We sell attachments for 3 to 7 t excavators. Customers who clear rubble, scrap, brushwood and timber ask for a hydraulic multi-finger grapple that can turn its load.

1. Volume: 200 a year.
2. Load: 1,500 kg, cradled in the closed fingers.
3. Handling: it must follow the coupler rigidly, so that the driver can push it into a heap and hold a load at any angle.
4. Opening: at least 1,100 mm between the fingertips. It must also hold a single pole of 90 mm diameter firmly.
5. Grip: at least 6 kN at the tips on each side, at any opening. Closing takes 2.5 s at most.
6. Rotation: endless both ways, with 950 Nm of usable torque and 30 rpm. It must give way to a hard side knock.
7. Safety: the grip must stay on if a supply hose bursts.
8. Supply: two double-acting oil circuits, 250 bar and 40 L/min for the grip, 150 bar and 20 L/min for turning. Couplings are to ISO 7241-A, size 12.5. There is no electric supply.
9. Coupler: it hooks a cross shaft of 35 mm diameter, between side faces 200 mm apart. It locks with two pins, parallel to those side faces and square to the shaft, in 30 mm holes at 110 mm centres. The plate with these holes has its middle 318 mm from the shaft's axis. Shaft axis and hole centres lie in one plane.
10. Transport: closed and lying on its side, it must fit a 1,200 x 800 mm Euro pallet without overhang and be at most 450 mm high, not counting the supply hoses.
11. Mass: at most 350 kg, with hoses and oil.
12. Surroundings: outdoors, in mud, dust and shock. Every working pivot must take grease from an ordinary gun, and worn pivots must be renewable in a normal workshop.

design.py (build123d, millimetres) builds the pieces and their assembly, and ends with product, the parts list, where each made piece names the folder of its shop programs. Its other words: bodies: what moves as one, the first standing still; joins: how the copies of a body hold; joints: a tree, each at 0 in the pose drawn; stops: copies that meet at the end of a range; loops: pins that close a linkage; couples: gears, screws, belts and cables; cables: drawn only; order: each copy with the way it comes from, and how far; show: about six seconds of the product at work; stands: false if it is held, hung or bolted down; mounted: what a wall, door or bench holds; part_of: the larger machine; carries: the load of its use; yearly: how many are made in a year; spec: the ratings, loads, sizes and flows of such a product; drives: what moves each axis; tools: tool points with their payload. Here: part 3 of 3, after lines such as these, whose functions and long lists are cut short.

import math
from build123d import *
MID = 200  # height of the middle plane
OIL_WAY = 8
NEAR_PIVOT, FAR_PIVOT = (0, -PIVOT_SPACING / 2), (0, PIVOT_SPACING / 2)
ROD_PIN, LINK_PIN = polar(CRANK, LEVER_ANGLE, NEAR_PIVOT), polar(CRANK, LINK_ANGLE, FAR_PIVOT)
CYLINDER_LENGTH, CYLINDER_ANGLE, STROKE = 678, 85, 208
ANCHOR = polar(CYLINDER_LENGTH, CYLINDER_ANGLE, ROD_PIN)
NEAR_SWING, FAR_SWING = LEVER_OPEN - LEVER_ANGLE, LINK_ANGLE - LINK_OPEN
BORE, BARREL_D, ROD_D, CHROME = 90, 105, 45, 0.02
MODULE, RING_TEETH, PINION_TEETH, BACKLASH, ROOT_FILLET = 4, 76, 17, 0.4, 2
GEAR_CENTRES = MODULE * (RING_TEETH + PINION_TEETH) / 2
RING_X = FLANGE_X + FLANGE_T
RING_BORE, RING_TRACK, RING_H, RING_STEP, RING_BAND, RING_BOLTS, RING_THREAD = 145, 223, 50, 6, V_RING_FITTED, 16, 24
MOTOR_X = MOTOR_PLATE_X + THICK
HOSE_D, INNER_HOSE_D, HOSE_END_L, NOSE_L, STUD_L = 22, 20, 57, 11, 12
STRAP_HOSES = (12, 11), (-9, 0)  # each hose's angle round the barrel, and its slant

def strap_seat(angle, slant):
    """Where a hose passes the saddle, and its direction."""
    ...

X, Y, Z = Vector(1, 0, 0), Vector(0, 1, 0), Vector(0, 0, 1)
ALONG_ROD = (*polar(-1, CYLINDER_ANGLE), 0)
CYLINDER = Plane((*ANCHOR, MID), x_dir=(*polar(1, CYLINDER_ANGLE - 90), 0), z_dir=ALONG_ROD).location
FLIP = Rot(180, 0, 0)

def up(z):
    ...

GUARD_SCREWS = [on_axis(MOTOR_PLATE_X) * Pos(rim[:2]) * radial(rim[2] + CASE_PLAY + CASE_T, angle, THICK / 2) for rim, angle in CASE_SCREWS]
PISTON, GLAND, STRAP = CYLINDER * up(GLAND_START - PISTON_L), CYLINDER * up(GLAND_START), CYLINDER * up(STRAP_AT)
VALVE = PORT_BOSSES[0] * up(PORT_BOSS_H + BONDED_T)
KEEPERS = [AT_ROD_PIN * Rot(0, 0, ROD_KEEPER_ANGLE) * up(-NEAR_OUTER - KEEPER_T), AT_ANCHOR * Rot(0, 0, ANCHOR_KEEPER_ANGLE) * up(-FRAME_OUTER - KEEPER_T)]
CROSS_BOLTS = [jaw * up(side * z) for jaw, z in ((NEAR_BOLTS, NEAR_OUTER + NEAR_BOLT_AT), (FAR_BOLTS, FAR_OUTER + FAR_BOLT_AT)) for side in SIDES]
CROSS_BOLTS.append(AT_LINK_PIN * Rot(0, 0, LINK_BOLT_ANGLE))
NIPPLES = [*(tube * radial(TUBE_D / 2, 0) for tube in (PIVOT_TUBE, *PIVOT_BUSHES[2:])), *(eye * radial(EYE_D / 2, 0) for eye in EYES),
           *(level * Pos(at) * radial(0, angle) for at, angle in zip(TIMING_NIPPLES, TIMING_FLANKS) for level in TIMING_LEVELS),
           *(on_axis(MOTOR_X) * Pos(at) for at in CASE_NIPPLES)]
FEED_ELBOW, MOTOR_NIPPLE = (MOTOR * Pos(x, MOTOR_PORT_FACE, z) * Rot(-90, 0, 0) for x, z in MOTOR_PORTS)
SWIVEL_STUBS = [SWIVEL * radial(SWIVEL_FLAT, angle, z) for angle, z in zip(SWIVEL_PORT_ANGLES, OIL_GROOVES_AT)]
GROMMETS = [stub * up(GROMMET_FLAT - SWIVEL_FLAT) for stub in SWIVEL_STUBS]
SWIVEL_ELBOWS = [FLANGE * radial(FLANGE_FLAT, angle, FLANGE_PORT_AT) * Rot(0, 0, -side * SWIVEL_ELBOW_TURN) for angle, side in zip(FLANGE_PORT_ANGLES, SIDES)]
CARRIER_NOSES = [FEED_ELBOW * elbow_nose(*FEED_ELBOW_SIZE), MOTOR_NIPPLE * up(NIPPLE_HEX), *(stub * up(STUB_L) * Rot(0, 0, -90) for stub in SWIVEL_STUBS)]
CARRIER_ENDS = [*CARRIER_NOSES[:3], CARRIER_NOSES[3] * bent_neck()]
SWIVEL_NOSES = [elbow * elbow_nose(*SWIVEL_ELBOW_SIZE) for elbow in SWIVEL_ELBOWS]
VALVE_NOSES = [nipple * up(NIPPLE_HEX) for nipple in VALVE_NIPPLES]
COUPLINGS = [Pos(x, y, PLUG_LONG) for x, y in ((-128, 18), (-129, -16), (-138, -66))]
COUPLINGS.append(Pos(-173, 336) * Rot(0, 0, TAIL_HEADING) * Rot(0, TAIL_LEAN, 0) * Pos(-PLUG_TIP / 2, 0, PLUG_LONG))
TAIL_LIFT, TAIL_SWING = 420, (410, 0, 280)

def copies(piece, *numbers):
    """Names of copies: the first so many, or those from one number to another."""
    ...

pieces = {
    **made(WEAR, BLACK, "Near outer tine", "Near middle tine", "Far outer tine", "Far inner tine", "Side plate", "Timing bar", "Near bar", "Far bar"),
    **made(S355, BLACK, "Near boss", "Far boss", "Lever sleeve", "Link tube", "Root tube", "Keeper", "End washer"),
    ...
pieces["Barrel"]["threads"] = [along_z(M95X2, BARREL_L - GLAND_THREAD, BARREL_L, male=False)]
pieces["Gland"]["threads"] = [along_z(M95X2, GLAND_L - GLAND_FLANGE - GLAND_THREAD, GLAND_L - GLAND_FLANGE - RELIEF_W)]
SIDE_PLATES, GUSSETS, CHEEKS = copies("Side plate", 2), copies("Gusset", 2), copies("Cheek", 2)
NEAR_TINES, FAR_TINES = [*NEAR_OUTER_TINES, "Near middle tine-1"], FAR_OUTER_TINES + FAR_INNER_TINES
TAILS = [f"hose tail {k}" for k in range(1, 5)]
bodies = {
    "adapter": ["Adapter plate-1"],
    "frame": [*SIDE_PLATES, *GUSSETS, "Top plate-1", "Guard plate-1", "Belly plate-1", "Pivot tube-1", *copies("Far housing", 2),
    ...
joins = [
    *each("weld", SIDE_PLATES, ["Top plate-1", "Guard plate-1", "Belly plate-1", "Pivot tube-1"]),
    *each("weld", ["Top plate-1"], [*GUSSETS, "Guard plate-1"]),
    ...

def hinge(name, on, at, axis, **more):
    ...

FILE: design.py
joints = [
    {"name": "rotation", "type": "hinge", "on": "adapter", "moves": "frame", "at": [RING_X + RING_H / 2, 0, MID], "axis": list(X)},
    hinge("pinion", "adapter", (MOTOR_X, GEAR_CENTRES), X),
    hinge("near jaw", "frame", NEAR_PIVOT, Z, range=[0, NEAR_SWING]),
    hinge("far jaw", "frame", FAR_PIVOT, -Z, range=[0, FAR_SWING]),
    hinge("lower timing bar", "near jaw", ROD_PIN, Z),
    hinge("upper timing bar", "near jaw", ROD_PIN, Z),
    hinge("barrel", "frame", ANCHOR, Z),
    {"name": "grip", "type": "slide", "on": "barrel", "moves": "rod", "at": list(GLAND.position), "axis": list(ALONG_ROD), "range": [-STROKE, 0]},
    # Before work each carrier hose is lifted out of the jaws and swung over to the boom. These are no joints: the hose bends
    *({"name": tail, "type": "turn-slide", "on": "adapter", "moves": tail, "at": list(TAIL_SWING), "axis": list(Z), "about": list(Y),
       "range": {"slide": [0, TAIL_LIFT], "turn": [0, 180]}, "after": {f"{tail}.slide": TAIL_LIFT}, "loose": True} for tail in TAILS),
]


def looks(place):
    """Where the z of a place points."""
    return place.z_axis.direction


def put(what, way=None, travel=60):
    step = {"put": [what] if isinstance(what, str) else what}
    return step if way is None else {**step, "from": list(way), "travel": travel}


def led_in(what, *moves):
    """Several straight moves, from its place outward."""
    return {**put(what), "path": [list(move) for move in moves]}


def put_each(names, places, travel=30):
    """Each copy comes in along the z of its place."""
    return [put(name, looks(place), travel) for name, place in zip(names, places)]


def both_ends(piece, first=1, travel=60):
    return [put(f"{piece}-{first}", -Z, travel), put(f"{piece}-{first + 1}", Z, travel)]


def group(name, *steps):
    return {"group": name, "steps": list(steps)}


def nipple(k):
    return put(f"Grease nipple-{k}", looks(NIPPLES[k - 1]), 15)


def cross_bolted(k):
    way = CROSS_BOLTS[k - 1].x_axis.direction
    return [put(f"Cross bolt-{k}", -way, 80), put(f"Lock nut-{k}", way, 18)]


def kept(k):
    washers, screws = (copies(piece, 2 * k - 1, 2 * k) for piece in ("Keeper lock washer", "Keeper screw"))
    return [put(f"Keeper-{k}", KEEPERS[k - 1].x_axis.direction, 10), put(washers, -Z, 10), put(screws, -Z, 30)]


def wound(names):
    return {"put": names, "in_place": "wound"}


ROD_WAY, PORT_WAY = Vector(ALONG_ROD), looks(VALVE)
order = [
    group("frame",
          put("Side plate-1"), put(["Pivot tube-1", "Far housing-1", "Anchor boss-1"], Z, 30), put("Belly plate-1", Z),
          group("upper side", put("Side plate-2"), put(["Far housing-2", "Anchor boss-2"], -Z, 30)), put("@upper side", Z, 30),
          put("Top plate-1", X), put("Guard plate-1", X), put(GUSSETS, -X),
          *both_ends("Pivot bush"), *both_ends("Pivot bush", 3), nipple(1), nipple(2), nipple(3)),
    put("@frame"),
    group("rotator",
          put("Motor plate-1"), nipple(10), nipple(11), put(["Motor-1", "Motor shaft-1"], X, 80),
          *[led_in(f"Motor screw-{k}", 36 * X, 60 * way) for k, way in enumerate((Z, -Y, -Z, Y), 1)], put("Feed elbow-1", looks(FEED_ELBOW), 20),
          group("housing", put("Rotator housing-1"), put("Dowel-1", -X, 20), put("Dowel-2", X, 20)), put("@housing", X, 200),
          put(["Slewing ring inner-1", "Slewing ring outer-1"], -X, 60), put(copies("Inner ring screw", RING_BOLTS), -X, 90),
          put("Pinion-1", -X, 70), put("End washer-3", -X, 20), put("End screw-3", -X, 40), put("Gear seal-1", -X, 20),
          group("gear pan", put("Gear guard-1"), put("Gear cover-1", -X, 10)), put("@gear pan", -X, 80),
          *put_each(copies("Guard lock washer", 6), GUARD_SCREWS, 10), *put_each(copies("Guard screw", 6), GUARD_SCREWS),
          group("turning half",
                put("Rotator flange-1"), put(copies("Spindle ring", 2), X, 10), put("Swivel spindle-1", X, 20), put(copies("Spindle screw", 4), -X, 60)),
          put("@turning half", -X, 240), put(copies("Outer ring screw", RING_BOLTS), -X, 60),
          group("swivel", put("Swivel sleeve-1"), put(copies("Swivel seal", 3), X, 90), put(copies("Swivel wiper", 2), X, 90), wound(copies("Swivel band", 2))),
          put("Swivel washer-1", X, 110), put("@swivel", X, 190), put("Swivel washer-2", X, 30), put("Swivel cap-1", X, 30), put("End screw-4", X, 40),
          *put_each(copies("Grommet", 2), GROMMETS), *put_each(copies("Swivel stub", 2), SWIVEL_STUBS, 80), *put_each(copies("Swivel elbow", 2), SWIVEL_ELBOWS),
          put("Valve nipple-3", looks(MOTOR_NIPPLE), 20)),
    put("@rotator", X, 30), put(copies("Flange washer", 8), -X, 10), put(copies("Flange bolt", 8), -X, 50),
    *[step for k, name in ((1, "lower timing bar"), (2, "upper timing bar")) for step in (
        group(name, put(f"Timing bar-{k}"), put([f"Timing bush large-{k}", f"Timing bush small-{k}"], Z, 30), nipple(5 + k), nipple(7 + k)),
        led_in(f"@{name}", 100 * X, -600 * Y))],
    put(["Thrust washer-1", "Thrust washer-3"], -Z, 20), put(["Thrust washer-2", "Thrust washer-4"], Z, 20),
    group("far jaw",
          put(["Link tube-1", "Root tube-1"]), *both_ends("Far inner tine", travel=40), put(copies("Far bar", 2), Z, 260),
          *both_ends("Far outer tine", travel=30), *both_ends("Far boss")),
    put("@far jaw", -X, 300), put("Far pivot pin-1", Z, 420), *cross_bolted(3), *cross_bolted(4),
    put("Link pin-1", Z, 300), cross_bolted(5)[0], led_in("Lock nut-5", CROSS_BOLTS[4].x_axis.direction * 60, -600 * Y),
    led_in(copies("End washer", 2), 100 * X, -600 * Y), *both_ends("End screw", travel=120),
    group("cylinder",
          put("Barrel-1"), put(copies("Port boss", 2), PORT_WAY, 20), put("Cylinder base-1", -ROD_WAY, 50), put("Cylinder eye-1", -ROD_WAY, 30),
          *both_ends("Cylinder bush"), nipple(4), put("Hose saddle-1", ROD_WAY, 30),
          group("rod",
                put("Rod-1"), put("Rod saddle-1", ROD_WAY, 20), put("Cylinder eye-2", ROD_WAY, 30), *both_ends("Cylinder bush", 3), nipple(5),
                group("gland", put("Gland-1"), put("Gland ring-1", -ROD_WAY, 30), wound(["Back-up ring-1"]),
                      put("Rod seal-1", ROD_WAY, 30), put("Wiper-1", ROD_WAY, 20)),
                put("@gland", -ROD_WAY, 150),
                group("piston", put("Piston-1"), put("Piston seal-1", ROD_WAY, 30), put("Piston ring-1", ROD_WAY, 20), wound(copies("Piston band", 2))),
                put("@piston", -ROD_WAY, 90), put("Piston nut-1", -ROD_WAY, 40)),
          put("@rod", ROD_WAY, 140),
          put(["Bonded seal-1", "Bonded seal-3"], PORT_WAY, 10), put("Holding valve-1", PORT_WAY, 20), put(["Bonded seal-2", "Bonded seal-4"], PORT_WAY, 20),
          put(copies("Banjo bolt", 2), PORT_WAY, 50), put(copies("Valve nipple", 2), ROD_WAY, 20), put(copies("Hose end", 6, 7), ROD_WAY, 20)),
    led_in("@cylinder", -80 * Y, 14 * X, -700 * Y), put("Anchor pin-1", Z, 300), *kept(2),
    group("near jaw",
          put("Near middle tine-1"), put(copies("Near bar", 2), Z, 170),
          *[step for k, way in ((1, -Z), (2, Z)) for step in (
              group(f"near side {k}", put(f"Near outer tine-{k}"), put(f"Near boss-{k}", way, 30), put(f"Lever sleeve-{k}", -way, 30)),
              put(f"@near side {k}", way, 30))]),
    led_in("@near jaw", -18 * X - 12 * Y, -300 * Y, -300 * X), put("Near pivot pin-1", Z, 360), *cross_bolted(1), *cross_bolted(2),
    put("Rod pin-1", Z, 330), *kept(1),
    group("adapter",
          put("Adapter plate-1"), put(["Adapter doubler-1", "Lock plate-1"], X), put(CHEEKS, X), put("Claw shaft-1", Y, 300),
          put(["Claw collar-1", "Wear pad-1"], -Y, 40), put(["Claw collar-2", "Wear pad-2"], Y, 40)),
    put("@adapter", X, 30), put(copies("Adapter washer", 8), X, 20), put(copies("Adapter screw", 8), X, 70),
    *put_each([*copies("Hose end", 3), "Bent hose end-1", *copies("Hose end", 4, 5)], CARRIER_NOSES + SWIVEL_NOSES, 20),
    *[step for tail, place in zip(TAILS, COUPLINGS) for step in (
        group(tail, put(bodies[tail][0]), put(bodies[tail][1], looks(place), 20)), put(f"@{tail}", Z, TAIL_LIFT))],
]


def hose(d, finish, first, last, *stations):
    """From one hose end (body, place) to another, through stations (body, points...). A station that is a place also gives its direction."""
    stops = [(first[0], first[1] * up(HOSE_END_L) * FLIP), *((body, at) for body, *places in stations for at in places), (last[0], last[1] * up(HOSE_END_L))]
    points = [at.position if isinstance(at, Location) else Vector(at) for _, at in stops]
    legs = [(b - a).normalized() for a, b in zip(points, points[1:])]
    ways = [-looks(at) if isinstance(at, Location) else (legs[k - 1] + legs[k]).normalized() for k, (_, at) in enumerate(stops)]
    return {"d": d, "finish": finish, "through": [[body, list(point), list(way)] for (body, _), point, way in zip(stops, points, ways)]}


def carrier_hose(k, fixed, free):
    return hose(HOSE_D, "black rubber", ("adapter", CARRIER_ENDS[k]), (TAILS[k], COUPLINGS[k]), ("adapter", *fixed), (TAILS[k], *free))


def inner_hose(k, loop, beside):
    """It loops round the top plate's edge to the saddle, and from there lies along the barrel and swings with it. The loop takes the swing."""
    along = STRAP * strap_seat(*STRAP_HOSES[k]), (CYLINDER * Pos(beside)).position
    return hose(INNER_HOSE_D, "#e0a81c plastic", ("frame", SWIVEL_NOSES[k]), ("barrel", VALVE_NOSES[k]), ("frame", loop), ("barrel", *along))


# The excavator supplies two double-acting oil circuits through four quick couplings; there is nothing electric.
#   Rotation, 150 bar, 20 L/min: carrier hoses 1 and 2, the motor with its relief valves.
#   Grip, 250 bar, 40 L/min: carrier hoses 3 and 4, the swivel stubs, the swivel sleeve, the drillings of spindle and rotator flange,
#     the two yellow-guarded hoses, the holding valve, the cylinder.
#   Stop: the excavator's valves centre, or its safety lever cuts the pilot oil; the holding valve then keeps the grip up to 300 bar.
# Each is a compact hose SAE 100R19 DN 10 (280 bar, least bend radius 65) in a spiral guard; the two are drawn as one plain tube
# The carrier hoses are long enough to be swung over to the boom; the third one's slack lies inside the jaws
cables = [
    carrier_hose(0, [(416, 96, 433)], [(298, 111, 499), (136, 85, 502), (13, 60, 489), (-85, 36, 432), (-128, 18, 330)]),
    carrier_hose(1, [(426, 30, 385)], [(348, 43, 475), (190, 10, 502), (60, 0, 500), (-68, -32, 463), (-116, -12, 370)]),
    carrier_hose(2, [(389, -88, 434)], [(311, -158, 426), (240, -177, 386), (130, -177, 360), (20, -178, 352), (-83, -156, 357), (-148, -73, 348), (-164, -34, 288)]),
    carrier_hose(3, [(413, -141, 419)], [(333, -139, 465), (223, -135, 463), (100, -114, 441), (-44, -90, 411), (-140, -23, 374), (-177, 56, 303), (-157, 203, 277)]),
    inner_hose(0, (208, -167, 302), (54, 77, 275)),
    inner_hose(1, (206, -163, 93), (62, 59, 247)),
]

GRIP_BAR, PAYLOAD_KG, MOTOR_NM = 250, 1500, 950
JAW_NM = 4200  # on each jaw when wide open; 10,000 at mid stroke and 4,900 when shut
PUSH = round(GRIP_BAR / 10 * math.pi / 4 * BORE**2, -3)


def through_swivel(carrier, inner):
    mouths = [list((nose * up(NOSE_L + 6)).position) for nose in (carrier, inner)]
    return {"of": "oil", "bar": GRIP_BAR, "in": mouths[0], "out": mouths[1], "bore": OIL_WAY - 1}


spec = {
    "size": [890, 775, 400],
    "grams": 313000,
    "work": [{"drive": "grip", "by": "fluid", "out": "near jaw", "travel": round(NEAR_SWING), "newtons": JAW_NM * 1000, "rated": PUSH}],
    "loads": [*({"in": copy, "bar": GRIP_BAR} for copy in ("Barrel-1", "Swivel sleeve-1")), {"joint": "rotation", "newton_metres": MOTOR_NM},
              {"on": "Piston-1", "newtons": PUSH, "way": list(ALONG_ROD)}],
    "mates": [["Rotator flange-1", "G3/8"], ["Swivel sleeve-1", "G3/8"], ["Port boss-1", "G3/8"]],
    "flows": [through_swivel(*noses) for noses in zip(CARRIER_NOSES[2:], SWIVEL_NOSES)],
}

product = {
    "name": "Seven-tine hydraulic excavator grapple with rotator",
    "yearly": 200,
    "pieces": pieces,
    "bodies": bodies,
    "joins": joins,
    "joints": joints,
    "loops": [
        {"between": ["rod", "near jaw"], "at": [*ROD_PIN, MID], "axis": list(Z)},
        *({"between": [bar, "far jaw"], "at": [*LINK_PIN, MID], "axis": list(Z)} for bar in ("lower timing bar", "upper timing bar")),
    ],
    "stops": [
        {"joint": "grip", "at": 0, "between": ["Piston-1", "Gland-1"]},
        {"joint": "grip", "at": 0, "between": ["Near bar-1", "Side plate-1"]},
        {"joint": "grip", "at": 0, "between": ["Far bar-1", "Side plate-1"]},
        {"joint": "grip", "at": -STROKE, "between": ["Piston-1", "Cylinder base-1"]},
        {"joint": "grip", "at": -STROKE, "between": ["Lever sleeve-1", "Side plate-1"]},
    ],
    "couples": [{"follows": "pinion", "drive": "rotation", "ratio": -RING_TEETH / PINION_TEETH, "between": ["Pinion-1", "Slewing ring outer-1"]}],
    "drives": [
        # 265 Nm geared 76:17 at 95% is 1,125, less 80 for the swivel's seals at 250 bar and 90 for the loaded slewing ring
        {"joint": "rotation", "by": ["Motor-1", "Motor shaft-1"], "rated": MOTOR_NM, "peak": 1100, "speed": 180},
        # It pulls with three quarters of its push, and its brake is the oil that the holding valve traps
        {"joint": "grip", "by": ["Barrel-1", "Rod-1"], "rated": PUSH, "peak": PUSH, "speed": 105, "brake": True},
    ],
    "tools": [{"on": "Belly plate-1", "at": [-150, 0, MID], "payload_kg": PAYLOAD_KG}],  # the middle of a load that the tines hold against the belly
    "carries": [{"on": NEAR_TINES + FAR_TINES, "newtons": PAYLOAD_KG * 10, "way": list(-X)}],
    "spec": spec,
    "cables": cables,
    "order": order,
    "show": [
        {"move": {f"{tail}.slide": TAIL_LIFT for tail in TAILS}, "seconds": 0.5},
        {"move": {f"{tail}.turn": 180 for tail in TAILS}, "seconds": 0.7},
        {"move": {"grip": -STROKE}, "seconds": 1.5},
        {"move": {"rotation": 180}, "seconds": 1.5},
        {"move": {"grip": 0}, "seconds": 2},
        {"move": {"rotation": 360}, "seconds": 1.2},
    ],
    "stands": False,
    "mounted": CHEEKS,  # the coupler holds the claw shaft and the lock plate, which lie between them
    "part_of": "excavator",
}
